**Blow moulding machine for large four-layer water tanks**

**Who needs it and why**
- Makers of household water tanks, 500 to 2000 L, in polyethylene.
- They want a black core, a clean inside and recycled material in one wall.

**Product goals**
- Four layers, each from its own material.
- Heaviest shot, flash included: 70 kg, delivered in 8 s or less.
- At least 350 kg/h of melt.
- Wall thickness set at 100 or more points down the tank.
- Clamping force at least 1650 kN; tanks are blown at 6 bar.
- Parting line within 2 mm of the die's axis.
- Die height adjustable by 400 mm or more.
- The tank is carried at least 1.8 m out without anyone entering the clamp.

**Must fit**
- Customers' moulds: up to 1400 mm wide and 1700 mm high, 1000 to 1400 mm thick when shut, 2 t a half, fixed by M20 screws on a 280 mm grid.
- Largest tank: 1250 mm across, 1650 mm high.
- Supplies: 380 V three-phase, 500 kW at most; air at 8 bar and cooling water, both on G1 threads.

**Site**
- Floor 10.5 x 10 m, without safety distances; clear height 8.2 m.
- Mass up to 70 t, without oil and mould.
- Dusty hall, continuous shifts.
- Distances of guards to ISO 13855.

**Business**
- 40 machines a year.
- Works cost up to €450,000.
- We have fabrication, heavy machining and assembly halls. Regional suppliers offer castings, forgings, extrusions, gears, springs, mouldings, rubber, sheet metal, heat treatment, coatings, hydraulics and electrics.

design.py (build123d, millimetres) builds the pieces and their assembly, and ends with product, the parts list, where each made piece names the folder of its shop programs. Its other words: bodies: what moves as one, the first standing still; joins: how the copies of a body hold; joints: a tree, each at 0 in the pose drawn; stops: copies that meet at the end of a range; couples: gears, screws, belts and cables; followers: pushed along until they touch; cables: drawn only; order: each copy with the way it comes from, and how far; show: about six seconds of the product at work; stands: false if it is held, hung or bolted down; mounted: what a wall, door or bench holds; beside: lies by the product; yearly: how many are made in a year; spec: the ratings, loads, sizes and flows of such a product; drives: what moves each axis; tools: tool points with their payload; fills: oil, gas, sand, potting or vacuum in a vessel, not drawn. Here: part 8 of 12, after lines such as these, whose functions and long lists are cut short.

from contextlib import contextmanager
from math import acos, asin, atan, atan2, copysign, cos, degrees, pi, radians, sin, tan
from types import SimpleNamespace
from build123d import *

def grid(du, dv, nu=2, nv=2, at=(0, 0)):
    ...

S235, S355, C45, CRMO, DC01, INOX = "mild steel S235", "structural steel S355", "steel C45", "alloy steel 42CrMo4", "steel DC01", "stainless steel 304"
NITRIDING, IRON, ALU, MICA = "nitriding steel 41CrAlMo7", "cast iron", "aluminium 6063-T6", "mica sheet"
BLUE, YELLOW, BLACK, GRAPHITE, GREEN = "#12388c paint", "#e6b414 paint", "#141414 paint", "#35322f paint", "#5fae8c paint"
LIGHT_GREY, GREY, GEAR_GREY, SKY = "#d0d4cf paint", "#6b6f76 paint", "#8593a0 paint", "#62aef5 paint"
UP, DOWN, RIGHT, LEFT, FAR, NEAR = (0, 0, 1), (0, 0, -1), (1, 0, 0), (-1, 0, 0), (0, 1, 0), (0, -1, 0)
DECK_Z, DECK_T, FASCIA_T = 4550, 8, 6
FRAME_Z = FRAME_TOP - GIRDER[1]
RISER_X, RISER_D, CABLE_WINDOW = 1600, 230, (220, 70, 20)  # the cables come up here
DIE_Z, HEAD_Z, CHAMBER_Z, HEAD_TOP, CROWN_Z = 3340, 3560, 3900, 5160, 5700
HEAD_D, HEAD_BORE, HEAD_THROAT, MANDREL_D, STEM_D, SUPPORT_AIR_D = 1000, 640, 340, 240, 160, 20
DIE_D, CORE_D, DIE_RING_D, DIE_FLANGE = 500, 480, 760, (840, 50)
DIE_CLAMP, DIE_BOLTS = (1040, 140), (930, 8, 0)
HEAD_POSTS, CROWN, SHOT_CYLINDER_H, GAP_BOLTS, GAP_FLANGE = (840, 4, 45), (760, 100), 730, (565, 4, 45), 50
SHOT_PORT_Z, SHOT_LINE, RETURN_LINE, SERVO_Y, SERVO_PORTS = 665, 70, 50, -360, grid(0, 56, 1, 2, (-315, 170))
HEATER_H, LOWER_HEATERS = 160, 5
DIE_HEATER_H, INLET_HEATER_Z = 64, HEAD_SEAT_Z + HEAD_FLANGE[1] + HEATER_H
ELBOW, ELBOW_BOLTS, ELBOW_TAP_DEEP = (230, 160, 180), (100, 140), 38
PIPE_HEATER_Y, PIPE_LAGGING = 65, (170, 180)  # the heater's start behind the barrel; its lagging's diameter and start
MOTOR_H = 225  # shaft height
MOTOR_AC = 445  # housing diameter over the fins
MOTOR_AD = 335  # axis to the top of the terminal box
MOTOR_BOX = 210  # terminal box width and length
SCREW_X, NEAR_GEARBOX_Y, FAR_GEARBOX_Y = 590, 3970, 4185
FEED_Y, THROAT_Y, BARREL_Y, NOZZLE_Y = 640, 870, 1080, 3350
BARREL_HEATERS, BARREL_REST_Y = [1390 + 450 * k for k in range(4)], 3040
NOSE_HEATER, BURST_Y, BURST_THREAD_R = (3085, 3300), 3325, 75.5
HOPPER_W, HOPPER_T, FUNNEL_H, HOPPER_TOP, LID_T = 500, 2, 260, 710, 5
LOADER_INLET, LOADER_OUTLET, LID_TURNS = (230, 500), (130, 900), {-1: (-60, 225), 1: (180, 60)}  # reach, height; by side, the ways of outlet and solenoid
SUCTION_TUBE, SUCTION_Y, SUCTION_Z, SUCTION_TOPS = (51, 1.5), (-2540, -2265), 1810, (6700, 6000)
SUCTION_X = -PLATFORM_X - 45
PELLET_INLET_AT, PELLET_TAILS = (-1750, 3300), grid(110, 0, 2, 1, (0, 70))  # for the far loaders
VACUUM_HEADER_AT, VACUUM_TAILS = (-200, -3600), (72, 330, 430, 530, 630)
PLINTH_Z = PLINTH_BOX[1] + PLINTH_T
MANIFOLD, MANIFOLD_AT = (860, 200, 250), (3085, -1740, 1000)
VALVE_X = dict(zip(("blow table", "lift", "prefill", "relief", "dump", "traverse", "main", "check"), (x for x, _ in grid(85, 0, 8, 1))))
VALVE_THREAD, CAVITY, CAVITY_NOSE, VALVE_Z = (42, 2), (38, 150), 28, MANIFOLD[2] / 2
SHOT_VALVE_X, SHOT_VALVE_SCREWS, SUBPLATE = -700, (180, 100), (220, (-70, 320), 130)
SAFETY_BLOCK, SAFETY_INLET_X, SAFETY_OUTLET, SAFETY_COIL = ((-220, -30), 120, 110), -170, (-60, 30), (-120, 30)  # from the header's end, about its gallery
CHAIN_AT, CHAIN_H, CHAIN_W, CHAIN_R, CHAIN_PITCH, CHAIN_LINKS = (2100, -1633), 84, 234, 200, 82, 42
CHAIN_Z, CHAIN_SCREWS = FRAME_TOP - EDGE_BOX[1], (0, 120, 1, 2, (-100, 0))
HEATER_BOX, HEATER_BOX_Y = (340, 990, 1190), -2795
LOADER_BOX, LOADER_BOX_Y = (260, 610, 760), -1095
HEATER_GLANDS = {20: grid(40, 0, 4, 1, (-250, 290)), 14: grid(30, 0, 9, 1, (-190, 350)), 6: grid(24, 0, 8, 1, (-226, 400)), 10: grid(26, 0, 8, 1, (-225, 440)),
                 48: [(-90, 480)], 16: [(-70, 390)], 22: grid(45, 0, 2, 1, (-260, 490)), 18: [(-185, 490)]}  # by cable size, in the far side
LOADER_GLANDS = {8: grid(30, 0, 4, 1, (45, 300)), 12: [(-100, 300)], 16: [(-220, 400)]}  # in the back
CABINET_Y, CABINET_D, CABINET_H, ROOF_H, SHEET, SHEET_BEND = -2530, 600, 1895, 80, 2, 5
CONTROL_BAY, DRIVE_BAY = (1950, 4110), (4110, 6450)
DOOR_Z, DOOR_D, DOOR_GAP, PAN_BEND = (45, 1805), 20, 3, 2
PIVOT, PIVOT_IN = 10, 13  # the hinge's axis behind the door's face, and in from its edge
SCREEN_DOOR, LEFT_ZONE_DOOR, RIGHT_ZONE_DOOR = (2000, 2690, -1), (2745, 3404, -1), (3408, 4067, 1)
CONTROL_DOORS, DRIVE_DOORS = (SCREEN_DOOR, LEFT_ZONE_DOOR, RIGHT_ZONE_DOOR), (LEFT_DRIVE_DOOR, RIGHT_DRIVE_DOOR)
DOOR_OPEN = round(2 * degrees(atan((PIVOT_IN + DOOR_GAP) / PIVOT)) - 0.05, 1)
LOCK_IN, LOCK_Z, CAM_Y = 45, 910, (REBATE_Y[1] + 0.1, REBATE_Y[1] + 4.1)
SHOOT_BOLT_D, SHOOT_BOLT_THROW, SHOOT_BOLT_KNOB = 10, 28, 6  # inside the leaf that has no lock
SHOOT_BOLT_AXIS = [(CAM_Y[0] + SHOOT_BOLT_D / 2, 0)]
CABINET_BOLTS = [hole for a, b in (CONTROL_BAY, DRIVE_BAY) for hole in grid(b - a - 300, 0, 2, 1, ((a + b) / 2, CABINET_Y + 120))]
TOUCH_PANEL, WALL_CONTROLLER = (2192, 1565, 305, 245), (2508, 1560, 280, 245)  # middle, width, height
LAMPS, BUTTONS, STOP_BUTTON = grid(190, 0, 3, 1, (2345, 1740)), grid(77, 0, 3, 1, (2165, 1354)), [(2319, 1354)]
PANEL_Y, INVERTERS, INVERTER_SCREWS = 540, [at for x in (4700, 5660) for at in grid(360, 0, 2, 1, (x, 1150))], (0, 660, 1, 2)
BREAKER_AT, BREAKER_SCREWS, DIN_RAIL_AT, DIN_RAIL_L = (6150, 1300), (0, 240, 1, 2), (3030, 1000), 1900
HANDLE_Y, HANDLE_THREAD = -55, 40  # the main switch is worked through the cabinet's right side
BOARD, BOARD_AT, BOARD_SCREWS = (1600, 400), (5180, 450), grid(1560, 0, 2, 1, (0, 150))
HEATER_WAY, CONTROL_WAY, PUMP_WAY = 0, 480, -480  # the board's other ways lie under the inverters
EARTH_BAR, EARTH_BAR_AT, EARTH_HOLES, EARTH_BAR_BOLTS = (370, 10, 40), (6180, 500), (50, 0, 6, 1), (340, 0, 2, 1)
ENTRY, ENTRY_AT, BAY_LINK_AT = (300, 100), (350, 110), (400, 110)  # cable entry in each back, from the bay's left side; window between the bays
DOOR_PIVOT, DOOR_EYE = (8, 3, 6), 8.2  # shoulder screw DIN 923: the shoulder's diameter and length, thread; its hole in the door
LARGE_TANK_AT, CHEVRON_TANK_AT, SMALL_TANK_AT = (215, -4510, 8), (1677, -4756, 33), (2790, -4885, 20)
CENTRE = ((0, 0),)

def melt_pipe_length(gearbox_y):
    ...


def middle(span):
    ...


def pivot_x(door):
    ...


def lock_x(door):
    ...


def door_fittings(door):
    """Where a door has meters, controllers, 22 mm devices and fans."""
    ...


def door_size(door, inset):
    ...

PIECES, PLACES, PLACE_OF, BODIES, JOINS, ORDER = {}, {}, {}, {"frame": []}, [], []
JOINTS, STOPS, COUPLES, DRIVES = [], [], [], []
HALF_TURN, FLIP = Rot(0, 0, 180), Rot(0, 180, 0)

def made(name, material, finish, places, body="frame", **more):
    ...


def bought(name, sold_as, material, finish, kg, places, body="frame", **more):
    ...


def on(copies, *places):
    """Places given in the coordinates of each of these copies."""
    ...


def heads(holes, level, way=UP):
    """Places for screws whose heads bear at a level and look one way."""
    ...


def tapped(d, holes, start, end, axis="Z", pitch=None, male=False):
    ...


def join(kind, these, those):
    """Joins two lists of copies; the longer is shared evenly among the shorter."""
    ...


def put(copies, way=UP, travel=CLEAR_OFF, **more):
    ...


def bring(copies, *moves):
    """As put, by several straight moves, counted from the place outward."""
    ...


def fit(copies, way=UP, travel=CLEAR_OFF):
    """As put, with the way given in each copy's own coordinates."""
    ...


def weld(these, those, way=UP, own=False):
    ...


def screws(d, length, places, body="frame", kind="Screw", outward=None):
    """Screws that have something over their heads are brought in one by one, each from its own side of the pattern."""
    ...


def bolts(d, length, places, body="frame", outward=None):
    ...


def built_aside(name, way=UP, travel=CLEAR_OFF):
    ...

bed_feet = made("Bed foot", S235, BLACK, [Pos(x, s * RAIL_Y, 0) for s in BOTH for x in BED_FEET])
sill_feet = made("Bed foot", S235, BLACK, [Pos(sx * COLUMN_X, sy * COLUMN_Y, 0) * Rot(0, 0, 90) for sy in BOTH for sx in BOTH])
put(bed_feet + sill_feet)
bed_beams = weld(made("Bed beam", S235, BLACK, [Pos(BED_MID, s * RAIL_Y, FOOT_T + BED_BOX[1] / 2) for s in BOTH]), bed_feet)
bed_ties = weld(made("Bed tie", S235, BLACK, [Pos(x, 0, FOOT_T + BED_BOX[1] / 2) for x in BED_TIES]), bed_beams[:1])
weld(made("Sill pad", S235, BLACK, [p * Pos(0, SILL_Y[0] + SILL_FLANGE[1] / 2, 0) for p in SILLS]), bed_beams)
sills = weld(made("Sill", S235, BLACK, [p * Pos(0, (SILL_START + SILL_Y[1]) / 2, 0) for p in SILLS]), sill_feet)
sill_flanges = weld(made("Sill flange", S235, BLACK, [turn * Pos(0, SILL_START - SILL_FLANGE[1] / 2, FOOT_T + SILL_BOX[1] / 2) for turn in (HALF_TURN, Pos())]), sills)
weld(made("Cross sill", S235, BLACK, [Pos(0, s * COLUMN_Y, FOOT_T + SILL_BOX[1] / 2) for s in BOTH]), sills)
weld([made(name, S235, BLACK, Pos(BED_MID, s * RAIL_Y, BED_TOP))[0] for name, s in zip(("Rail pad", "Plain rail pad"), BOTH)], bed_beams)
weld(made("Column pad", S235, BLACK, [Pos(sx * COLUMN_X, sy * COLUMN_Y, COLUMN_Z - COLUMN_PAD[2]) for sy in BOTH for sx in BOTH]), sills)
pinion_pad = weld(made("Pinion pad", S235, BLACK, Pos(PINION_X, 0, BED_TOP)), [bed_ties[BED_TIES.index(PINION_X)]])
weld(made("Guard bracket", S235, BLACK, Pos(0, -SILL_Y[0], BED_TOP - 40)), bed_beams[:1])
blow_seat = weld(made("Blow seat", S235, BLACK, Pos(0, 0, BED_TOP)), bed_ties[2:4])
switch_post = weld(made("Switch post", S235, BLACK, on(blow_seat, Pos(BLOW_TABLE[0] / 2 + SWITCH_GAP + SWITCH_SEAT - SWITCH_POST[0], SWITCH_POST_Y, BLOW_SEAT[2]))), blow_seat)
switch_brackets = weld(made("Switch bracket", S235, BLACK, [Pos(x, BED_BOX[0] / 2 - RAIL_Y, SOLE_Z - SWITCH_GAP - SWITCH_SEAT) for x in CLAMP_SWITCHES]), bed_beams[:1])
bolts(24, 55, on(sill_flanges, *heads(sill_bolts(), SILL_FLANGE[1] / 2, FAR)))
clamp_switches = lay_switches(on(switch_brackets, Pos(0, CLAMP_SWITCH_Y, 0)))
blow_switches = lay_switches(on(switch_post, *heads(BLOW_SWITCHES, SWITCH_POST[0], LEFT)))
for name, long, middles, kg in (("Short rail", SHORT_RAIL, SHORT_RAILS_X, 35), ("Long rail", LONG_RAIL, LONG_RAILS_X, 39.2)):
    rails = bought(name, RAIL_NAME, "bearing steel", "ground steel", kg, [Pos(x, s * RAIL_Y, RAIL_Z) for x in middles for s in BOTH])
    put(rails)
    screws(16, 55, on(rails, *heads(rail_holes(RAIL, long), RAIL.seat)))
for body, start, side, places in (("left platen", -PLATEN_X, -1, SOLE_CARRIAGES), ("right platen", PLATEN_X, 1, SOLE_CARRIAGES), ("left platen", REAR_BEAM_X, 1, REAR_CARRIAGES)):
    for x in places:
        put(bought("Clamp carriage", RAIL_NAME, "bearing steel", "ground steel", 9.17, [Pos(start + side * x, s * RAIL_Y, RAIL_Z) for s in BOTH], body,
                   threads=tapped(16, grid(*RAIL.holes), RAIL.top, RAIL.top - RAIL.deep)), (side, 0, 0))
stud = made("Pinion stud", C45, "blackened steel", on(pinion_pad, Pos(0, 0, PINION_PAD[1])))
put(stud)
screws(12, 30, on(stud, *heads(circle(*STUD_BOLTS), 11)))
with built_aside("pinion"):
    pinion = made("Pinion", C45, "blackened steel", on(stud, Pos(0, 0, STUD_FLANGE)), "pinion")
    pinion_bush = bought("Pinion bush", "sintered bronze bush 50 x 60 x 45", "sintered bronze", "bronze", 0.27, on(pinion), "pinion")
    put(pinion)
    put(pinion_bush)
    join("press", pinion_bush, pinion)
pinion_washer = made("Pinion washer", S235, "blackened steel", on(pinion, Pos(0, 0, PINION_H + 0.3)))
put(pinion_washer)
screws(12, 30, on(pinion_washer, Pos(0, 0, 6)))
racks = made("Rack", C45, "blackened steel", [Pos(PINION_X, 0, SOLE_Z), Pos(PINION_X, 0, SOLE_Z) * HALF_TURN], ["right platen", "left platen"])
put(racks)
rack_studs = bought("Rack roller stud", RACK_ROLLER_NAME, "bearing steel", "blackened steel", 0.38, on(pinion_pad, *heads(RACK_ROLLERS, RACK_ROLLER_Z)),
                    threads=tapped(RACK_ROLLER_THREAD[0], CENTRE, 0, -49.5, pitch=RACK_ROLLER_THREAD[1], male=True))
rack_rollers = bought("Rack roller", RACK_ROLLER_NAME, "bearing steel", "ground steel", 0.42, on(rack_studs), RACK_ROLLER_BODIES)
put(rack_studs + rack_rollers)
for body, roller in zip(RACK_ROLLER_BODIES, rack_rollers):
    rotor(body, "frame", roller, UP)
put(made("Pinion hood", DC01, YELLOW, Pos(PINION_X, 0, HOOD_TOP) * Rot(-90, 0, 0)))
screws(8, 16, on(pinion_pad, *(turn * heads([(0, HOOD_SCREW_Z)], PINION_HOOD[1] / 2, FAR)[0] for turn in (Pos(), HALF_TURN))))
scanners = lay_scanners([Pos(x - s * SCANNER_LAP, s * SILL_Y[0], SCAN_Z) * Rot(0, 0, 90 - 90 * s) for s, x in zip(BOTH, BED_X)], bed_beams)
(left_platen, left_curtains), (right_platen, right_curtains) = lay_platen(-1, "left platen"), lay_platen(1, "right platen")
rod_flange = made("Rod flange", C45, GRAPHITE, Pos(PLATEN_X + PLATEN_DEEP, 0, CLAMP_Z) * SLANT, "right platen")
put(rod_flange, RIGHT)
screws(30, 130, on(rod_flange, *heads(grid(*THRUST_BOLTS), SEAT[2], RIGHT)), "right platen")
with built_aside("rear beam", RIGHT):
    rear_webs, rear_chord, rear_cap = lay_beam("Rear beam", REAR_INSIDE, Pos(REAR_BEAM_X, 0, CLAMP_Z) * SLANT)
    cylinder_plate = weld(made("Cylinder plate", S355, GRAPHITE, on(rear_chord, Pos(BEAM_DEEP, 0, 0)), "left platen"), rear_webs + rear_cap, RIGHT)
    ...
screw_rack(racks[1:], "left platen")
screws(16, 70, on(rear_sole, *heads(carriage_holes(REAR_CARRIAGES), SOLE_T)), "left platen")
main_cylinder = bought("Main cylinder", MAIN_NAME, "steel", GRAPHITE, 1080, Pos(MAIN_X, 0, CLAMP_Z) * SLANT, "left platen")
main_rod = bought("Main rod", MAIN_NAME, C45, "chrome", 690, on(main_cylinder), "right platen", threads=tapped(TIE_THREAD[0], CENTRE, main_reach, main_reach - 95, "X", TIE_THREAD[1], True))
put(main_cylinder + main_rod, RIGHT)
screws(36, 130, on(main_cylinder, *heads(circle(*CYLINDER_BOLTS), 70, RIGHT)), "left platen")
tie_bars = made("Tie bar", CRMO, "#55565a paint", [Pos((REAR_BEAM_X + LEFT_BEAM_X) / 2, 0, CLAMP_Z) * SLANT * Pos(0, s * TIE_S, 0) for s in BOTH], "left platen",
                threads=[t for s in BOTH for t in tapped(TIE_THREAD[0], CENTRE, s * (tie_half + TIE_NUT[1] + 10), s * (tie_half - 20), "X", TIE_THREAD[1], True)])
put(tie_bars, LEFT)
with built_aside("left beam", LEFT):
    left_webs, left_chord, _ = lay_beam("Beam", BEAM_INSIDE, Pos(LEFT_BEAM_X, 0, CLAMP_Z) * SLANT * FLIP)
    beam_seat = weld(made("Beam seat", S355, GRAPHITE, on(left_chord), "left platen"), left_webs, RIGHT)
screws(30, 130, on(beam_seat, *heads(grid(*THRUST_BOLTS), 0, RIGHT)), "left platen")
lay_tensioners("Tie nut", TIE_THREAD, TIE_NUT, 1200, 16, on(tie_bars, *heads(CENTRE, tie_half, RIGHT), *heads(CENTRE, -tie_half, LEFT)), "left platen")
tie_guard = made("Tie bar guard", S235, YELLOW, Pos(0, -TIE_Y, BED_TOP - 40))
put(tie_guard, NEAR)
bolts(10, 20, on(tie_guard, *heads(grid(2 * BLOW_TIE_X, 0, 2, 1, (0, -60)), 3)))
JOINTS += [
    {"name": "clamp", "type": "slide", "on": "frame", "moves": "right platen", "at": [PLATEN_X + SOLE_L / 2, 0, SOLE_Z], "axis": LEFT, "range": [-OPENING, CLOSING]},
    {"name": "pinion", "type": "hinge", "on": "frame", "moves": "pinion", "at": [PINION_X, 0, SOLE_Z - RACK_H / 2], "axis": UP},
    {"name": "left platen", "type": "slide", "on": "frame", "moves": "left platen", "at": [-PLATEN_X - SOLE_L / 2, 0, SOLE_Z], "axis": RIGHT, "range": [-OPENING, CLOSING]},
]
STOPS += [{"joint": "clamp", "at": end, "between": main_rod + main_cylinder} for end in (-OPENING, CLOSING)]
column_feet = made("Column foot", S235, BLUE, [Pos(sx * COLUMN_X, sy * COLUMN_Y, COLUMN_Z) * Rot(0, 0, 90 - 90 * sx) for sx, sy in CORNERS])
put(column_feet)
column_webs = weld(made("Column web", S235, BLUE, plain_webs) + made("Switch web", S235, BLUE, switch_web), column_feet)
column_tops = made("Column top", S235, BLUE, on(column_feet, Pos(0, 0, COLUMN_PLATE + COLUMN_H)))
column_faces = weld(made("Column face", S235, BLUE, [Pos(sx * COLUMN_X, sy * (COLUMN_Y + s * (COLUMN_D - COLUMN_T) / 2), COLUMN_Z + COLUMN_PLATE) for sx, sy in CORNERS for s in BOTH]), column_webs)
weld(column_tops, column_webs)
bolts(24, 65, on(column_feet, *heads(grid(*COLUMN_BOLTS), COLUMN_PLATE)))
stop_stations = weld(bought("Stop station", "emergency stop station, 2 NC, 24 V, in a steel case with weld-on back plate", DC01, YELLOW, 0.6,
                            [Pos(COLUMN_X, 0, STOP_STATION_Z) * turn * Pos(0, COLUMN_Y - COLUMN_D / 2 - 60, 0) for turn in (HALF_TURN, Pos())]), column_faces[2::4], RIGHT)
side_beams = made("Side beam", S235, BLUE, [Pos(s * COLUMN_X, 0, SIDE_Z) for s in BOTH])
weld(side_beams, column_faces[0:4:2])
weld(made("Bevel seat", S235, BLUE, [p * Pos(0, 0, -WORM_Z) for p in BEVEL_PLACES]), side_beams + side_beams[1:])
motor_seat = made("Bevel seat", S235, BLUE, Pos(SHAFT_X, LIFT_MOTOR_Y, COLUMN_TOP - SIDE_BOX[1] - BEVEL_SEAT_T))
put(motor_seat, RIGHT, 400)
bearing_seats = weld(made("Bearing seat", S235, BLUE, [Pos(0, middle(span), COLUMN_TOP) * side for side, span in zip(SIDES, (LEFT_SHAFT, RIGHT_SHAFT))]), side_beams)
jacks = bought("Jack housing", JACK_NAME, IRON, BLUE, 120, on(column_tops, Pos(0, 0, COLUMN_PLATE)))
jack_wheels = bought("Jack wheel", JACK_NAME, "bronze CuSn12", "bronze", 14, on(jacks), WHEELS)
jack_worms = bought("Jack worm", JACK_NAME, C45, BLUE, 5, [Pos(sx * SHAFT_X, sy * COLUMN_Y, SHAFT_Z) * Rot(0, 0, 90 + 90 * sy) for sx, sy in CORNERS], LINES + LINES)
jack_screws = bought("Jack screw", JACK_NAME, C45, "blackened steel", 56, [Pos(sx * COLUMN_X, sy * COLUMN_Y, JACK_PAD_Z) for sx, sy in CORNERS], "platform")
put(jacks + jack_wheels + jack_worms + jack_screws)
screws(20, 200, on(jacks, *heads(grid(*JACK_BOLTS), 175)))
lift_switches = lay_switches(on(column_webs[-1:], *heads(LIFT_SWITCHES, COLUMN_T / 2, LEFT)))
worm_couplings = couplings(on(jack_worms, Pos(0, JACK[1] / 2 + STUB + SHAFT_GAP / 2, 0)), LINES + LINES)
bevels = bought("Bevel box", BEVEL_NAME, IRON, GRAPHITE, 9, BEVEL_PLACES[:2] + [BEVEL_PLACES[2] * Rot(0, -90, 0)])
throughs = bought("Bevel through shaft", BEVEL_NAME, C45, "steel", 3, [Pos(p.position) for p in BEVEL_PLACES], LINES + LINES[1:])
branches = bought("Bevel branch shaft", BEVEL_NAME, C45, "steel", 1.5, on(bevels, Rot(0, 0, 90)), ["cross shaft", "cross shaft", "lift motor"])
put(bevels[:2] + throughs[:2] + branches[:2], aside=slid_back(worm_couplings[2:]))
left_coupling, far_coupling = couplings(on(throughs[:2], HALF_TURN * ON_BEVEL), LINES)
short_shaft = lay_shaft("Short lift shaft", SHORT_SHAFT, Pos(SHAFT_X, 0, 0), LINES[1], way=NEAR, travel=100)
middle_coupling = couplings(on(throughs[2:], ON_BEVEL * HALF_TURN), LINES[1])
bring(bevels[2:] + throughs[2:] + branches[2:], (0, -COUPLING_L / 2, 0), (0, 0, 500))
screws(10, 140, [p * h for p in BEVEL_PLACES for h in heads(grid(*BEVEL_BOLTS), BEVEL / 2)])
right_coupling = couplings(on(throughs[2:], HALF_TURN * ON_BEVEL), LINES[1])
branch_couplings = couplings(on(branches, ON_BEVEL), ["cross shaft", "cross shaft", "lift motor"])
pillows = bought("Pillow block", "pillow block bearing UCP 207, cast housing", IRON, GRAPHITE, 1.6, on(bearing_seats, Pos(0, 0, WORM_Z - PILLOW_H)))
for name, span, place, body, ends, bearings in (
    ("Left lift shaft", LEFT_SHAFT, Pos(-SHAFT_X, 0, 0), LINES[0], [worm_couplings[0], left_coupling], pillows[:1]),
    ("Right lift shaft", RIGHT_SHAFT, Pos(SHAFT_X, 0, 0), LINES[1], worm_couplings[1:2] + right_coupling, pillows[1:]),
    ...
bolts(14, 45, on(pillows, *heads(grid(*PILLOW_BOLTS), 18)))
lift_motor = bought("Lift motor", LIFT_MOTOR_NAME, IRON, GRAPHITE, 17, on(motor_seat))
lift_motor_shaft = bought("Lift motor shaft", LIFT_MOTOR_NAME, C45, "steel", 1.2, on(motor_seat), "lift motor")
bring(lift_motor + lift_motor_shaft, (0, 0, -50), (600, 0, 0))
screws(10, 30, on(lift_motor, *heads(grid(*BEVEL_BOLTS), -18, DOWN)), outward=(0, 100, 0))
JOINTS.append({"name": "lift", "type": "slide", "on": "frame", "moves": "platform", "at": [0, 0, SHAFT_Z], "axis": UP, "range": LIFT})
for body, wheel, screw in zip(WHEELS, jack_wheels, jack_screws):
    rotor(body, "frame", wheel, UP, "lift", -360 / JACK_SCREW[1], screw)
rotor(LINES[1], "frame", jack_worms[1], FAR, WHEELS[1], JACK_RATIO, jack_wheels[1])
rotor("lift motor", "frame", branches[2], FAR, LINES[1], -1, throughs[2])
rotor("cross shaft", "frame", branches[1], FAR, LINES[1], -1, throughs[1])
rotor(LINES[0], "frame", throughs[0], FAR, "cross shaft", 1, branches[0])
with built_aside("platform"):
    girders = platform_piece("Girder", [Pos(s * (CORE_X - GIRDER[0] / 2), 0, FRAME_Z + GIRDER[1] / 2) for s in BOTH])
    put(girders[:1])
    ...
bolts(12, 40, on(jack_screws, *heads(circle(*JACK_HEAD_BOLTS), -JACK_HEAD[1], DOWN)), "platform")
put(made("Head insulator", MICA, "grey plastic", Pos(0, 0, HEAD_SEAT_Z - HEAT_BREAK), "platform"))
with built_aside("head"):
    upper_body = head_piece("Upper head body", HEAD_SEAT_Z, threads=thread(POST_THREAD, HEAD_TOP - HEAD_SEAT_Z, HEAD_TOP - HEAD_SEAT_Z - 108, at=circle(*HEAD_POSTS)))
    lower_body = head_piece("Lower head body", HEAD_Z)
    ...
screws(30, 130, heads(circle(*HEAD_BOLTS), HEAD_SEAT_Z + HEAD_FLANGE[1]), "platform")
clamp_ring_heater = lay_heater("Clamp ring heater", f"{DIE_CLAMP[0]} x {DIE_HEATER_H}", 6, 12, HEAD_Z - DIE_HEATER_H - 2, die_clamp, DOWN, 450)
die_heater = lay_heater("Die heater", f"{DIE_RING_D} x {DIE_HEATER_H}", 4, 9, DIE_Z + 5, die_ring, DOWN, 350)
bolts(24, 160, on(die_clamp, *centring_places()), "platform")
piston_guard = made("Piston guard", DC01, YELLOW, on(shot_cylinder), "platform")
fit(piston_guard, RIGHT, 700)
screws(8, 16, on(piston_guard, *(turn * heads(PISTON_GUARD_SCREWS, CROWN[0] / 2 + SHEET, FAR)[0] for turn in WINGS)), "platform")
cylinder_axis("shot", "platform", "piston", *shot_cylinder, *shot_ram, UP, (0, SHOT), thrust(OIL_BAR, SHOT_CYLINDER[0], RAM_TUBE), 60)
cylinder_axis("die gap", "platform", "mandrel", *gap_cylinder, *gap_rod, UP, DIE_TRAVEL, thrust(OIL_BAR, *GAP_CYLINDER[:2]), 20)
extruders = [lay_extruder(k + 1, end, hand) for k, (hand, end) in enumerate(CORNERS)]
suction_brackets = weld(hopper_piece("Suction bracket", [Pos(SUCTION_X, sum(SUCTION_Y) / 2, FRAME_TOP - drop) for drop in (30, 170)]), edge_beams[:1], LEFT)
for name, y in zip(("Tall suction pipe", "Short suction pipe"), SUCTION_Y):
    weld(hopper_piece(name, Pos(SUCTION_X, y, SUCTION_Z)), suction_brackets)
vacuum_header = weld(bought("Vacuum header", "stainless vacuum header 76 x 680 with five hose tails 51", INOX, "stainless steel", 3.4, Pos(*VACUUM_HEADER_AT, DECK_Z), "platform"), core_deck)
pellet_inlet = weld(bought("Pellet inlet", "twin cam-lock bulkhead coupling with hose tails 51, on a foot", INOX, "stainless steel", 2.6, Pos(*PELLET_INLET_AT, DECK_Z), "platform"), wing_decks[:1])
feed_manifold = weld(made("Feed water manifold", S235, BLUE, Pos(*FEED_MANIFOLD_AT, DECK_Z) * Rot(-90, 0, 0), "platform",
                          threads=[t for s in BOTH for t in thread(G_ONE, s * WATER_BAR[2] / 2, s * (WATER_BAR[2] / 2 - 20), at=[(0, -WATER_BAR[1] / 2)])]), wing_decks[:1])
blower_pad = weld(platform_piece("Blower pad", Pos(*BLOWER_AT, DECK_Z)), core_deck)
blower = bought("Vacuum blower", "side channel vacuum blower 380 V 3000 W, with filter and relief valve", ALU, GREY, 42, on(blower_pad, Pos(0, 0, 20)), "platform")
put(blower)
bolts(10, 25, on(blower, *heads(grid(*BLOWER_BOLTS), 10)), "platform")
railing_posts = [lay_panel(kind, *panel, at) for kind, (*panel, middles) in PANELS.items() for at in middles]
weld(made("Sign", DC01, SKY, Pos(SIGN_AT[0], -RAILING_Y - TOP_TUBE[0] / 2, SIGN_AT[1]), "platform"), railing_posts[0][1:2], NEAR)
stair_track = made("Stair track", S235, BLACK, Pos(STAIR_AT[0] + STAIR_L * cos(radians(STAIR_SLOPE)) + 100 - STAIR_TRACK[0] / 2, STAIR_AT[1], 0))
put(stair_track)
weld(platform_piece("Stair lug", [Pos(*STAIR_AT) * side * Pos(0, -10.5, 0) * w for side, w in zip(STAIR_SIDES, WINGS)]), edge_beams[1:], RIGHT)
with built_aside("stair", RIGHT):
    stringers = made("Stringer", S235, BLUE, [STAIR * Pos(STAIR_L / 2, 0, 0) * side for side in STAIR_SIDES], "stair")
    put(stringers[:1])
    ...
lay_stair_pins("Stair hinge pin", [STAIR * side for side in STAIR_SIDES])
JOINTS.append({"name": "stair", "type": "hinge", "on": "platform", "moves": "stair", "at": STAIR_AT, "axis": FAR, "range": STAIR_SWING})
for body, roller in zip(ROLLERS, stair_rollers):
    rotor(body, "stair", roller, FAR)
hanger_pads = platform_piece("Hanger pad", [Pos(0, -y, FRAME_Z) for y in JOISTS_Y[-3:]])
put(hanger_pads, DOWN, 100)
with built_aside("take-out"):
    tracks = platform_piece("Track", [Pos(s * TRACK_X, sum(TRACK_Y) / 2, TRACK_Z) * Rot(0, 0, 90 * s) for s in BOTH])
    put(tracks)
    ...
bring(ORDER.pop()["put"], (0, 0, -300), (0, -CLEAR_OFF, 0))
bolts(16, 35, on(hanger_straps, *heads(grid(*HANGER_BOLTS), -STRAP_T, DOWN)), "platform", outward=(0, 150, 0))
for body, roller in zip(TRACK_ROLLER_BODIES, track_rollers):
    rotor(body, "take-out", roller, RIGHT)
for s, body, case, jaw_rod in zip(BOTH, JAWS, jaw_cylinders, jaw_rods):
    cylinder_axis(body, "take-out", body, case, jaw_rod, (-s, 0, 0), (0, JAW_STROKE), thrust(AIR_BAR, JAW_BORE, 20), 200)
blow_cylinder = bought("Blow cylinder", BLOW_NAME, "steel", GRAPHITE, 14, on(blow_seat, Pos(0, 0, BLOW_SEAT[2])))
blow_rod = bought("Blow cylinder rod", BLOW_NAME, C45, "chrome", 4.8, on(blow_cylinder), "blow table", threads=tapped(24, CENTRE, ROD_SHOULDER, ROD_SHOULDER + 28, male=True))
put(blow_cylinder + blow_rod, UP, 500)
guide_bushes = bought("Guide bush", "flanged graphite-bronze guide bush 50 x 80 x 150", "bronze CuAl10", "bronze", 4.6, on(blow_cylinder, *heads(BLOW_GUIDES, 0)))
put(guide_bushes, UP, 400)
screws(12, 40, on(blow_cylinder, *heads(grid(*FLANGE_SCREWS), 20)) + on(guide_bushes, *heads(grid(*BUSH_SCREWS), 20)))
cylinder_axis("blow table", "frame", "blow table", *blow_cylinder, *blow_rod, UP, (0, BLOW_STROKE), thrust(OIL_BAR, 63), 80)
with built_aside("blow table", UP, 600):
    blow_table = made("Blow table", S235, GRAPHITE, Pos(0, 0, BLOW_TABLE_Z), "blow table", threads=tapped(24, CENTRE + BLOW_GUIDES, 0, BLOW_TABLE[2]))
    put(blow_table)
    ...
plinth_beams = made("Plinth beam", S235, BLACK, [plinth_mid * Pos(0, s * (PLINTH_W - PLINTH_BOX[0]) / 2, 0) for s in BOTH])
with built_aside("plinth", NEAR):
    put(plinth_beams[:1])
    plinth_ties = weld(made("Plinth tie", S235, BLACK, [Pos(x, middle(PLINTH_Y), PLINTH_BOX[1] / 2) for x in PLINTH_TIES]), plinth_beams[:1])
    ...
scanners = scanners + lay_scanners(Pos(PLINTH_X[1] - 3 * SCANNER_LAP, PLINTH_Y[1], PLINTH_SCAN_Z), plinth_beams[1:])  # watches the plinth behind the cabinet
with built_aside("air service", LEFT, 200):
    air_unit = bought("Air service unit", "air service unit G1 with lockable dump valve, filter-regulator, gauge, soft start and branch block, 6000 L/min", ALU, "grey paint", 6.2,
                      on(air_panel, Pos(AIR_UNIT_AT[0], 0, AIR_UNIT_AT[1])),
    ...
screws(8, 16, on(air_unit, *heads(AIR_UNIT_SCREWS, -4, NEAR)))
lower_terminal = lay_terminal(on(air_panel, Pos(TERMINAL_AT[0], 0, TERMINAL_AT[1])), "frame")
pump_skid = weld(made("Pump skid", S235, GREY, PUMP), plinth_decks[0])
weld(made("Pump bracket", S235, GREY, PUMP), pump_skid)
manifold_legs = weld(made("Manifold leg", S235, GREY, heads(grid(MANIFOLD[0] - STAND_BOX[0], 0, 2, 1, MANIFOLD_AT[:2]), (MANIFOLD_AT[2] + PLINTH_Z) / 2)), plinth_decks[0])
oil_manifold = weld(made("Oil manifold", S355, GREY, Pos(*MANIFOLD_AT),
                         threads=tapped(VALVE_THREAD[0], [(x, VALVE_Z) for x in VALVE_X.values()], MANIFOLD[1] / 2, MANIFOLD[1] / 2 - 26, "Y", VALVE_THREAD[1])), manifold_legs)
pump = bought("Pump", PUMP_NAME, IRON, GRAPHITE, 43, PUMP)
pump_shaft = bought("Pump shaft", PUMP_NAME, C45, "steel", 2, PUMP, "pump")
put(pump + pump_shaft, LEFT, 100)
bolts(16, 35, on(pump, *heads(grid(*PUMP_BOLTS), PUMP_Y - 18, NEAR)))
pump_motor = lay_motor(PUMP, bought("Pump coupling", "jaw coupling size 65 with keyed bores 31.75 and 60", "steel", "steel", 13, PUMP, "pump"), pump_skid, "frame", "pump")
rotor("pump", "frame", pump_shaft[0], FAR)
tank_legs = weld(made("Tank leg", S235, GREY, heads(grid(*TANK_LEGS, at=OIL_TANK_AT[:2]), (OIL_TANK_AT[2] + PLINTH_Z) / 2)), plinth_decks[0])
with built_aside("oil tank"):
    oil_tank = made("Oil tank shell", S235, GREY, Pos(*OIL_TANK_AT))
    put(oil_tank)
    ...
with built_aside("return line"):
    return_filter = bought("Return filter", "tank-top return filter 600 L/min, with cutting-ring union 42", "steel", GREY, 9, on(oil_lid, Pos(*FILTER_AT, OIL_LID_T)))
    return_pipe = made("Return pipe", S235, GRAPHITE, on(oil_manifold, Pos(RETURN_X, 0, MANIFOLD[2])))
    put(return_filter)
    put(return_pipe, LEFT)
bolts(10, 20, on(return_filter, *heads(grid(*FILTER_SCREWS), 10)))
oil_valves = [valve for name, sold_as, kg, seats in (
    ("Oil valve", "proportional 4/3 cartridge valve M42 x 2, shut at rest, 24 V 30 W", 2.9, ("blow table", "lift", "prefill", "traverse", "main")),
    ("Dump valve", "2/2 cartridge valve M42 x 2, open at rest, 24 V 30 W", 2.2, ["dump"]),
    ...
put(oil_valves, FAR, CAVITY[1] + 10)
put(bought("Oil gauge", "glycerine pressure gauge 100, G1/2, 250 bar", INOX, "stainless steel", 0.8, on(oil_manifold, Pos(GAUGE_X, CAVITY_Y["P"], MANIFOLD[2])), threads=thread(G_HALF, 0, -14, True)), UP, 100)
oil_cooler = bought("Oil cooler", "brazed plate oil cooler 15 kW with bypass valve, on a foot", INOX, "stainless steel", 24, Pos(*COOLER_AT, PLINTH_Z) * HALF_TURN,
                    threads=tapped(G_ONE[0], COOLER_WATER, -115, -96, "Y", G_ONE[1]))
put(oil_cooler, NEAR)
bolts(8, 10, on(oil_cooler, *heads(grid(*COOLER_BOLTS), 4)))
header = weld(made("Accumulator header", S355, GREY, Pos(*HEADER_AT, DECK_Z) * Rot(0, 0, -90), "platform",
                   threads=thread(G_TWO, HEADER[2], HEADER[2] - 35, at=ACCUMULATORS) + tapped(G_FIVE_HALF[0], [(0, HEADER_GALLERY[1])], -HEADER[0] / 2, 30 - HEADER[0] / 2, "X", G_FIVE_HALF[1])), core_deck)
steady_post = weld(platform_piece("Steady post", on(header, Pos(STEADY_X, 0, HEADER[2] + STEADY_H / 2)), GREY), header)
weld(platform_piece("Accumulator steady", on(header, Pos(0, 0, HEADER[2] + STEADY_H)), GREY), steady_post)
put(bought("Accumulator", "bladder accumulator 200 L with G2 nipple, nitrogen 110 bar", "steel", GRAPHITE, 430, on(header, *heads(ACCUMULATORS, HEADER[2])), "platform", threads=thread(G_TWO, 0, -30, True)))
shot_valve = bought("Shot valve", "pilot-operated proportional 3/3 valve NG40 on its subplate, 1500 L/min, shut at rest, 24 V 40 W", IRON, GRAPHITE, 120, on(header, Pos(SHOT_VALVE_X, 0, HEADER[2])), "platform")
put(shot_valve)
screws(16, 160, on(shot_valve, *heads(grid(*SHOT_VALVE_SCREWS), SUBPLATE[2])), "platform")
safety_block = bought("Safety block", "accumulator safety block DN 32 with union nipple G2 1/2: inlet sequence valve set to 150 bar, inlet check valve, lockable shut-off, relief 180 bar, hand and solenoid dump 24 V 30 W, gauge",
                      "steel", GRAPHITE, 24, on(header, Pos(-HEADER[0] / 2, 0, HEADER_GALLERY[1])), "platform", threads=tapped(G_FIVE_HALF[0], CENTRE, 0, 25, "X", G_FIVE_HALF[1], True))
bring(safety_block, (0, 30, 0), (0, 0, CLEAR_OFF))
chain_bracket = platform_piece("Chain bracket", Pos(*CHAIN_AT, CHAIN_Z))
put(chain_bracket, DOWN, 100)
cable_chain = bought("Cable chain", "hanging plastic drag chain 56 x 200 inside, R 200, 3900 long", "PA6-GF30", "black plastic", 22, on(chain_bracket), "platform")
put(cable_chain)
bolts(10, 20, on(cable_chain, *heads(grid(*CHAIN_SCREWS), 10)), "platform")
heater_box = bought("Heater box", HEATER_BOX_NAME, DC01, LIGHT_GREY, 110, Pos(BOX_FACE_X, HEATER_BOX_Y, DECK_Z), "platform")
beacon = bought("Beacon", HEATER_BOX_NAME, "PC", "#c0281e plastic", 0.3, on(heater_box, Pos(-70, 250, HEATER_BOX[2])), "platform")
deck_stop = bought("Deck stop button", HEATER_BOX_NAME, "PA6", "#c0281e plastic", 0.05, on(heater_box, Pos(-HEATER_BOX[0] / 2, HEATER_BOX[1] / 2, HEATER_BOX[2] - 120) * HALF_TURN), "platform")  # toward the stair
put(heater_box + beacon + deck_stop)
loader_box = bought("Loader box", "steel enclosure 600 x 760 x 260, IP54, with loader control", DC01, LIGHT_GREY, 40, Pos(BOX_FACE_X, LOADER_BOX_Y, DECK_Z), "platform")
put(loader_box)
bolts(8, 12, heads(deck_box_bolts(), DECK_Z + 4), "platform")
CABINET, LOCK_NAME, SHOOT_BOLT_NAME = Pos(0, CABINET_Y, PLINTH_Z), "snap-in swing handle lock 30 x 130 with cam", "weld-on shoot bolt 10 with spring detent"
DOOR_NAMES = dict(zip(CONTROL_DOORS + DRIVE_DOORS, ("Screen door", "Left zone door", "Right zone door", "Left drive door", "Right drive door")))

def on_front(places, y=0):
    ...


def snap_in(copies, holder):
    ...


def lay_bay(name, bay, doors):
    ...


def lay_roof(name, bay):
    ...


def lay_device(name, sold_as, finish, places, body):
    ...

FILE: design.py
def lay_door(door, front, rebate):
    body, side = DOOR_NAMES[door].lower(), door[2]
    lock, (meters, controllers, devices, fans) = f"{body} lock", door_fittings(door)
    hinge = {"name": body, "type": "hinge", "on": "frame", "moves": body, "at": [pivot_x(door), CABINET_Y + PIVOT, PLINTH_Z + middle(DOOR_Z)], "axis": [0, 0, side], "range": [0, DOOR_OPEN]}
    JOINTS.append(hinge)
    with built_aside(body, NEAR, 500):
        leaf = made(DOOR_NAMES[door], DC01, LIGHT_GREY, on_front([(pivot_x(door), 0)], PIVOT), body)
        put(leaf)
        if door == LEFT_ZONE_DOOR:
            guide = weld(bought("Shoot bolt guide", SHOOT_BOLT_NAME, S235, LIGHT_GREY, 0.2, on_front([(lock_x(door), LOCK_Z)]), body), leaf, FAR)
            catch = bought("Shoot bolt", SHOOT_BOLT_NAME, "steel", "zinc steel", 0.05, on(guide), lock)
            JOINTS.append({"name": lock, "type": "slide", "on": body, "moves": lock, "at": on(guide, Pos(0, *SHOOT_BOLT_AXIS[0]))[0].position, "axis": LEFT, "range": [0, SHOOT_BOLT_THROW], "holds_by": guide + catch})
            hinge["after"] = {lock: SHOOT_BOLT_THROW}
        if meters:
            snap_in(bought("Ammeter", "panel ammeter 48 x 48 with spring clips, 0 to 30 A", "ABS", "#b9c4d2 plastic", 0.07, on_front(meters), body), leaf)
            snap_in(bought("Zone controller", "zone temperature controller 48 x 96 with spring clips, 230 V 5 W", "ABS", "black plastic", 0.2, on_front(controllers), body), leaf)
            lay_device("Zone switch", "selector switch 22 mm, one-piece, 230 V", "black plastic", devices, body)
        if fans:
            snap_in(bought("Filter fan", "snap-in filter fan 204 x 204, 230 V 19 W", "ABS V0", "#a3a39c plastic", 1.3, on_front(fans), body), leaf)
        if door == SCREEN_DOOR:
            for name, sold_as, screen, rim, glass in (("Touch panel", "operator touch panel 305 x 245 with spring clips, 24 V 15 W", TOUCH_PANEL, "#9fb0c0", "#4d5c6c"),
                                                      ("Wall controller", "200-point parison controller 280 x 245 with spring clips, 24 V 20 W", WALL_CONTROLLER, "#1c1c20", "#d9c8dc")):
                case = snap_in(bought(name, sold_as, "ABS", f"{rim} plastic", 2, on_front([screen[:2]]), body), leaf)
                pane = bought(f"{name} glass", sold_as, "glass", f"{glass} plastic", 0.15, on(case), body)
                ORDER[-1]["put"] = case + pane
                join("glue", pane, case)
            lay_device("Phase lamp", "signal lamp 22 mm, one-piece, 230 V 1 W", "#a01820 plastic", LAMPS, body)
            lay_device("Push button", "push button 22 mm, one-piece, 1 NO, 24 V", "#1f7a58 plastic", BUTTONS, body)
            lay_device("Stop button", "emergency stop button 22 mm, one-piece, 2 NC, 24 V", "#c0281e plastic", STOP_BUTTON, body)
        if door != LEFT_ZONE_DOOR:
            case = snap_in(bought("Lock case", LOCK_NAME, "PA6", "#b4b8bc plastic", 0.1, on_front([(lock_x(door), LOCK_Z)]), body), leaf)
            handle = bought("Lock handle", LOCK_NAME, "zinc", "chrome", 0.15, on(case, Pos(0, 0, 35)), lock)
            ORDER[-1]["put"] = case + handle
            JOINTS.append({"name": lock, "type": "hinge", "on": body, "moves": lock, "at": PLACE_OF[handle[0]].position, "axis": [0, -side, 0], "range": [0, 90], "holds_by": case + handle})
            hinge["after"] = {lock: 90}
        seal = bought(f"{body.split()[-2].capitalize()} door seal", f"self-adhesive hollow D seal 16 x 28, EPDM, {2 * sum(door_size(door, PIVOT))} long", "rubber EPDM", "black rubber", 0.7,
                      on_front([(middle(door), middle(DOOR_Z))]), body)
        put(seal, FAR, 150)
        join("glue", seal, leaf)
    STOPS.append({"joint": body, "at": DOOR_OPEN, "between": leaf + front})
    fit(bought("Door pivot", "pan head shoulder screw DIN 923 M6 x 3", "steel", "zinc steel", 0.006, on(leaf, Pos(0, 0, DOOR_Z[0] - 0.1), Pos(0, 0, DOOR_Z[1] + 0.1) * FLIP),
               threads=tapped(DOOR_PIVOT[2], CENTRE, 0, -9, male=True)), UP, 20)
    if door == LEFT_ZONE_DOOR:
        knob = bought("Shoot bolt knob", SHOOT_BOLT_NAME, "steel", "zinc steel", 0.02, on(guide), lock)
        bring(catch, (-100, 0, 0), (0, 150, 0), (0, 0, CABINET_H))
        put(knob, FAR, 50)
        join("press", knob, catch)
        STOPS.extend({"joint": lock, "at": end, "between": knob + guide} for end in (0, SHOOT_BOLT_THROW))
    else:
        catch = bought("Lock cam", LOCK_NAME, "steel", "zinc steel", 0.03, on(handle, Rot(0, 90 + 90 * side, 0)), lock)
        put(catch, FAR, 100)
        join("press", catch, handle)
    hinge["holds_by"] = catch + rebate


door_frames = lay_bay("Control bay", CONTROL_BAY, CONTROL_DOORS) | lay_bay("Drive bay", DRIVE_BAY, DRIVE_DOORS)
bolts(8, 8, heads(CABINET_BOLTS, PLINTH_Z + SHEET))
supply_duct = weld(made("Supply duct", DC01, BLACK, on_front([(DRIVE_BAY[1], 0)])), ["Drive bay shell-1"], RIGHT)
weld(made("Duct cover", DC01, LIGHT_GREY, on(supply_duct)), supply_duct, RIGHT)
earth_bar = made("Earth bar", "copper", "copper", on_front([EARTH_BAR_AT], PANEL_Y))
put(earth_bar, NEAR, CABINET_D)
bolts(8, 16, on(earth_bar, *heads(grid(*EARTH_BAR_BOLTS), -EARTH_BAR[1], NEAR)))
inverters = bought("Inverter", "frequency inverter 45 kW, 380 V, 91 A, with heat sink and two fans", ALU, "dark grey plastic", 35, on_front(INVERTERS, PANEL_Y))
main_breaker = bought("Main breaker", "lockable moulded-case main switch and breaker 800 A, 380 V", "bakelite", "dark grey plastic", 10, on_front([BREAKER_AT], PANEL_Y))
din_rail = bought("DIN rail", "top-hat rail 35 x 7.5, 1900 long", "galvanised steel DX51D", "zinc steel", 0.7, on_front([DIN_RAIL_AT], PANEL_Y))
board = bought("Distribution board", "covered busbar system 800 A, 380 V, with five breakers 125 A, one 315 A, one 63 A and six line contactors", "bakelite", "dark grey plastic", 53, on_front([BOARD_AT], PANEL_Y))
put(board, UP, CABINET_H)
put(inverters + main_breaker, NEAR, CABINET_D)
bolts(8, 10, on(inverters, *heads(grid(*INVERTER_SCREWS), -4, NEAR)) + on(main_breaker, *heads(grid(*BREAKER_SCREWS), -4, NEAR)) + on(board, *heads(BOARD_SCREWS, -4, NEAR)))
switch_handle = bought("Main switch handle", "padlockable side handle with shaft 12, for a hole M40 x 1.5", "PA6", "#c0281e plastic", 0.6, on_front([(DRIVE_BAY[1], BREAKER_AT[1])], PANEL_Y + HANDLE_Y),
                       threads=tapped(HANDLE_THREAD, CENTRE, 0, -12, "X", 1.5, True))
handle_nut = bought("Handle nut", "ring nut M40 x 1.5", "PA6", "black plastic", 0.01, on(switch_handle), threads=tapped(HANDLE_THREAD, CENTRE, -SHEET, -SHEET - 8, "X", 1.5))
put(handle_nut, NEAR, 300)
put(switch_handle, RIGHT, 300)
with built_aside("device rail"):
    put(din_rail)
    RAIL_DEVICES = {name: snap_in(bought(name, sold_as, "PC V0", finish, kg, on(din_rail, Pos(x, 0, 0))), din_rail)[0] for name, sold_as, finish, kg, x in (
        ("PLC", "programmable controller with 96 inputs and outputs, 24 V 30 W", "dark grey plastic", 2.4, -690),
        ("Power supply", "rail power supply 230 V to 24 V 480 W", "grey plastic", 1.5, -410),
        ("Safety relay", "safety relay, two channels, 24 V 3 W", "yellow plastic", 0.3, -320),
        ("Pump starter", "star-delta starter with overload relay 45 kW, 380 V", "grey plastic", 4, -170),
        ("Breaker row", "six three-pole circuit breakers on a busbar, 380 V", "white plastic", 2.2, 130),
        ("Terminal row", "row of 80 three-tier feed-through, thermocouple and earth terminals", "grey plastic", 1.8, 600),
        ("Guard controller", "safety controller for light curtains and scanners, with timed muting and restart interlock, 24 V 8 W", "yellow plastic", 0.5, 886),
    )}
screws(6, 8, on(din_rail, *heads(grid(DIN_RAIL_L - 40, 0, 2, 1), -1, NEAR)))
for cabinet_leaf, door_frame in door_frames.items():
    lay_door(cabinet_leaf, *door_frame)
lay_roof("Control bay", CONTROL_BAY)
lay_roof("Drive bay", DRIVE_BAY)


# Sample tanks
sample_tanks = [bought(name, f"blown water tank {litres} L, the machine's work", "HDPE", "#e6e7ea plastic", kg, Pos(x, y, 0) * Rot(0, 0, turn), prop=True)[0]
                for name, litres, kg, (x, y, turn) in (("Large tank", 1500, 44, LARGE_TANK_AT), ("Chevron tank", 750, 26, CHEVRON_TANK_AT), ("Small tank", 650, 24, SMALL_TANK_AT))]
put(sample_tanks, NEAR)


# ---------------------------------------------------------------- Cables, hoses and pipes
CABLES, RUBBER, PVC_HOSE, AIR_TUBE, LOOM, EARTH = [], "black rubber", "#a39794 plastic", "#d0402c plastic", "grey plastic", "#9db832 plastic"


def spot(copy, *at):
    return (PLACE_OF[copy] * Pos(*at)).position


def line(d, finish, *route, bend=None):
    """A run from corner to corner, each rounded over the length bend. A name in the route is the body that carries the corners after it."""
    corners, through = [], []
    for step in route:
        if isinstance(step, str):
            body = step
        else:
            corners.append((body, Vector(step)))
    for k, ((body_a, a), (body_b, b)) in enumerate(zip(corners, corners[1:])):
        way, half = (b - a).normalized(), (b - a).length / 2
        reach = min(bend or 4 * d, half)
        leg = [(body_a, a)] * (k == 0) + [(body_a, a + way * reach)] * (reach < half - d) + [(body_b, b - way * reach)] + [(body_b, b)] * (k == len(corners) - 2)
        through += [[carrier, [round(v, 1) for v in place], [round(v, 3) for v in way]] for carrier, place in leg]
    CABLES.append({"d": d, "finish": finish, "through": through})


def hose(d, finish, *route):
    line(d, finish, *route, bend=10 * d)


def leaving(copy, at, way, length):
    """The first leg of a line: from a port of a copy, straight out."""
    return [spot(copy, *at), spot(copy, *(Vector(at) + Vector(way) * length))]


def reaching(copy, at, way, length):
    return leaving(copy, at, way, length)[::-1]


# Pellets and vacuum
def loader_port(unit, port, turn):
    way = Vector(RIGHT).rotate(Axis.Z, turn)
    return leaving(unit.loader, way * (port[0] - 30) + Vector(0, 0, port[1]), way, 200)


def over_pipe(k):
    return [(SUCTION_X, SUCTION_Y[k], SUCTION_TOPS[k] + rise) for rise in (180, -40)]


def pellet_tail(k):
    return reaching(*pellet_inlet, (40, *PELLET_TAILS[k]), RIGHT, 220)


def round_head(side):
    return [(side * 150, 2700, 5200), (side * 150, 1200, 5200), (side * 900, 0, 5350), (side * 150, -1200, 5250), (side * 100, -3000, 5080)]

PELLET_RUNS = ([(-1380, -2830, 6370), (-1720, -2660, 6550), *over_pipe(0)], [(40, -3060, 5910), (-480, -2780, 5960), (-1400, -2400, 5850), *over_pipe(1)],
               [(150, 3750, 5650), (-1450, 3750, 5450), *pellet_tail(1)], [(-1490, 3245, 5600), *pellet_tail(0)])
VACUUM_RUNS = ([(-490, -3350, 6330), (-590, -3400, 5950), (-330, -3380, 5500)], [(-20, -3100, 6330), (-440, -3150, 6060), (-440, -3420, 5800), (-230, -3330, 5400)], round_head(1), round_head(-1))
for unit, pellets, vacuum, tail in zip(extruders, PELLET_RUNS, VACUUM_RUNS, VACUUM_TAILS[::-1]):
    hose(56, PVC_HOSE, "platform", *loader_port(unit, LOADER_INLET, 180), *pellets)
    hose(56, PVC_HOSE, "platform", *loader_port(unit, LOADER_OUTLET, LID_TURNS[unit.side][0]), *vacuum, *reaching(*vacuum_header, (0, 60, tail), FAR, 200))
hose(56, PVC_HOSE, "platform", *leaving(*vacuum_header, (0, 60, VACUUM_TAILS[0]), FAR, 130), *reaching(*blower, (-50, -190, 52), NEAR, 130))

# Current: from the cabinet up the chain to the platform
BEHIND_CABINET, CHAIN_X, RUN_X, RUN_Z = CABINET_Y + CABINET_D + 45, CHAIN_AT[0] + CHAIN_R, 1360, DECK_Z + 225


def terminal(x):
    return spot(RAIL_DEVICES["Terminal row"], x, -30, -30)


def out_of_bay(bay, start, lane):
    """From a terminal down to the cable entry in a bay's back, and out."""
    x, y, z = bay[0] + ENTRY_AT[0] + lane, CABINET_Y + 300 + lane, PLINTH_Z + ENTRY_AT[1]
    return ["frame", start, start - Vector(0, 0, 250), (start.X, y, z), (x, y, z), (x, BEHIND_CABINET, z)]


def up_chain(lane, layer=0):
    """The slack for the lift lies in a bight at the chain's foot."""
    x, y, z, floor, short = CHAIN_X + layer, CHAIN_AT[1] + lane, CHAIN_Z + CHAIN_H / 2 + layer, PLINTH_Z + 30 + layer, (CHAIN_R + layer) * (1 - tan(pi / 8))
    return [(CHAIN_X + 300, BEHIND_CABINET, floor + 500), (CHAIN_X + 250 - layer, y, floor + 500), (CHAIN_X + 250 - layer, y, floor), (x, y, floor),
            "platform", (x, y, z - short), (x - short, y, z), (RISER_X + layer, y, z), (RISER_X + layer, y, RUN_Z)]


def motor_entry(motor):
    return reaching(motor, (-0.14 * MOTOR_AC - 0.62 * MOTOR_BOX, MOTOR_BOX / 2 + 3, MOTOR_H + (MOTOR_AD + MOTOR_AC / 2) / 2 - 4), FAR, 160)


def off_heater_box(d, k, length=120):
    x, z = HEATER_GLANDS[d][k]
    return leaving(*heater_box, (x, HEATER_BOX[1] / 2, z), FAR, length)


def off_loader_box(d, k, length=100):
    return leaving(*loader_box, (-LOADER_BOX[0], *LOADER_GLANDS[d][k]), LEFT, length)


def onto_band(heater, d, high, length):
    return reaching(heater, (50, d / 2 + 50, high / 2), RIGHT, length)


def up_head(lane, end):
    """Along the deck to the head's near right corner, and up beside it."""
    x, y = 300 + lane, -680
    return [(RUN_X - 60, -830 + lane, RUN_Z + 40), (x, -830 + lane, RUN_Z + 40), (x, y, RUN_Z + 40), (x, y, end[0].Z), *end]


for k, (unit, inverter) in enumerate(zip(extruders, inverters)):
    lane, run_x, crossing, (outside, entry) = 30 * k - 85, RUN_X - 32 * k, unit.end * (unit.back - 1500 - 35 * k), motor_entry(unit.motor)
    line(30, RUBBER, *out_of_bay(DRIVE_BAY, spot(inverter, 0, -230, -310), lane), *up_chain(lane, -10), (run_x, CHAIN_AT[1] + lane, RUN_Z), (run_x, crossing, RUN_Z),
         (outside.X, crossing, RUN_Z), (outside.X, outside.Y, RUN_Z + 200), outside, entry)
    first, last = (spot(unit.heater, -unit.end * 160, y, 0) for y in (BARREL_HEATERS[0] + 180, NOSE_HEATER[1]))
    crossing = unit.end * (unit.back - 1700 - 22 * k)
    line(20, RUBBER, "platform", *off_heater_box(20, k), (run_x, -2150, RUN_Z - 35), (run_x, crossing, RUN_Z - 35), (RUN_X - 110, crossing, RUN_Z), (first.X + 40, crossing, RUN_Z),
         first, last)
    on_pipe = reaching(unit.pipe_heater, (-unit.end * PIPE_LAGGING[0] / 2, PIPE_LAGGING[1] + 20, 0), (-unit.end, 0, 0), 75)
    on_elbow = [on_pipe[0] + Vector(0, 0, 150), *reaching(unit.pipe_heater, (9, melt_pipe_length(unit.back) + 80, ELBOW[2] / 2 + 25), UP, 55)]
    for j, end in enumerate((on_pipe, on_elbow)):
        z, beside = RUN_Z - 55 - 12 * j, Vector(0, 0, 36 * j - 18)
        line(10, RUBBER, "platform", *off_heater_box(10, 2 * k + j), (run_x, -2100, z), (run_x, crossing, z), Vector(RUN_X - 110, crossing, RUN_Z) + beside, Vector(first.X + 40, crossing, RUN_Z) + beside,
             first + beside, last + beside, *end)
    crossing, drop = unit.end * (unit.back - 1440 - 10 * k), Vector(unit.side * SCREW_X + 200, unit.end * (unit.back - THROAT_Y - HOPPER_W / 2 - 20), RUN_Z + 15)
    switch = reaching(unit.loader, (150, 0, 190), RIGHT, 30)
    line(8, AIR_TUBE, "platform", *off_loader_box(8, k), (RUN_X + 30, crossing, RUN_Z), (drop.X, crossing, drop.Z), drop, (drop.X, drop.Y, switch[0].Z - 150), *switch)
    start, plug, y = off_heater_box(6, k, 60 + 8 * k), reaching(unit.sensor, (0, 0, 190), UP, 40), -850 + 8 * k
    line(6, RUBBER, "platform", *start, (run_x, start[1].Y, start[1].Z), (run_x, y, RUN_Z + 25), (plug[0].X, y, RUN_Z + 25), (plug[0].X, plug[0].Y, RUN_Z + 25), *plug)
line(48, RUBBER, "frame", spot(*board, HEATER_WAY, -160, 150), *out_of_bay(DRIVE_BAY, spot(*board, HEATER_WAY, -330, 150), 45), *up_chain(45), *off_heater_box(48, 0, 300)[::-1])
line(16, RUBBER, *out_of_bay(CONTROL_BAY, terminal(-30), 58), *up_chain(5, 18), *off_heater_box(16, 0, 300)[::-1])
for d, k, x, lane in ((22, 0, -120, -72), (22, 1, -90, -48), (18, 0, -60, -24)):  # two screened thermocouple cables of 16 pairs, and 37 cores for the heaters' relays
    line(d, RUBBER, *out_of_bay(CONTROL_BAY, terminal(x), lane + 60), *up_chain(lane, 17), *off_heater_box(d, k, 300)[::-1])
gland = off_loader_box(16, 0)
line(16, RUBBER, *out_of_bay(CONTROL_BAY, terminal(0), 78), *up_chain(78), (gland[1].X, CHAIN_AT[1] + 78, gland[1].Z), *gland[::-1])
for k, (heater, d, high) in enumerate([(*lower_heater, HEAD_D, (2 * n + 1) * HEATER_H) for n in reversed(range(LOWER_HEATERS))] + [(*clamp_ring_heater, DIE_CLAMP[0], DIE_HEATER_H), (*die_heater, DIE_RING_D, DIE_HEATER_H)]):
    y, x, end = CHAIN_AT[1] + 16 * k - 56, 660 + 16 * k, onto_band(heater, d, high, 150 + 16 * k + max(HEAD_D - d, 0))
    line(14, RUBBER, "platform", *off_heater_box(14, k), (RISER_X - 70, y, RUN_Z + 100), (RISER_X - 70, y, FRAME_Z - 20), (x, y, FRAME_Z - 20), (x, end[0].Y, FRAME_Z - 20), (end[0].X, end[0].Y, FRAME_Z - 20), *end)
start, end = off_heater_box(14, -2, 200), onto_band(*inlet_heater, HEAD_D, -HEATER_H, 200)
line(14, RUBBER, "platform", *start, (RUN_X - 20, start[1].Y, RUN_Z + 60), (RUN_X - 20, end[0].Y, RUN_Z + 30), *end)
start, end = off_heater_box(14, -1, 220), onto_band(*inlet_heater, HEAD_D, HEAD_TOP - INLET_HEATER_Z, 200)
line(14, RUBBER, "platform", *start, (RUN_X - 4, start[1].Y, RUN_Z + 60), (RUN_X - 4, end[0].Y, RUN_Z + 50), (end[0].X, end[0].Y, RUN_Z + 50), *end)
start, end = off_heater_box(6, -1, 108), reaching(*shot_valve, (-25, 40, SUBPLATE[2] + 160), LEFT, 105)
line(6, RUBBER, "platform", *start, (RUN_X - 75, start[1].Y, start[1].Z), (RUN_X - 75, end[0].Y, RUN_Z + 25), (end[0].X, end[0].Y, RUN_Z + 25), *end)
start, end = off_heater_box(6, -2, 116), reaching(*safety_block, (*SAFETY_COIL, SAFETY_BLOCK[2] / 2 + 90), UP, 45)
line(6, RUBBER, "platform", *start, (RUN_X - 83, start[1].Y, start[1].Z), (RUN_X - 83, end[0].Y, end[0].Z), *end)
for k, end in enumerate((reaching(*shot_cylinder, (CROWN[0] / 2 + 80, 0, SHOT_PORT_Z), RIGHT, 60), reaching(*gap_cylinder, (0, SERVO_Y, 170), NEAR, 60))):
    start = off_heater_box(6, 4 + k, 92 + 8 * k)
    line(6, RUBBER, "platform", *start, (RUN_X - 60, start[1].Y, start[1].Z), *up_head(8 * k, end))
line(12, RUBBER, "platform", *off_loader_box(12, 0, 1250), *reaching(*blower, (100, 0, 215), RIGHT, 140))
line(30, RUBBER, *out_of_bay(CONTROL_BAY, spot(RAIL_DEVICES["Pump starter"], 0, -70, -75), -40), (motor_entry(pump_motor[0])[0].X, BEHIND_CABINET, PLINTH_Z + 20), *motor_entry(pump_motor[0]))
first, last = (spot(*oil_manifold, VALVE_X[seat], MANIFOLD[1] / 2 + 75, VALVE_Z + 51) for seat in ("blow table", "main"))
line(14, RUBBER, *out_of_bay(CONTROL_BAY, terminal(60), 20), (first.X - 170, BEHIND_CABINET, MANIFOLD_AT[2]), first - Vector(170, 0, 0), first, last)
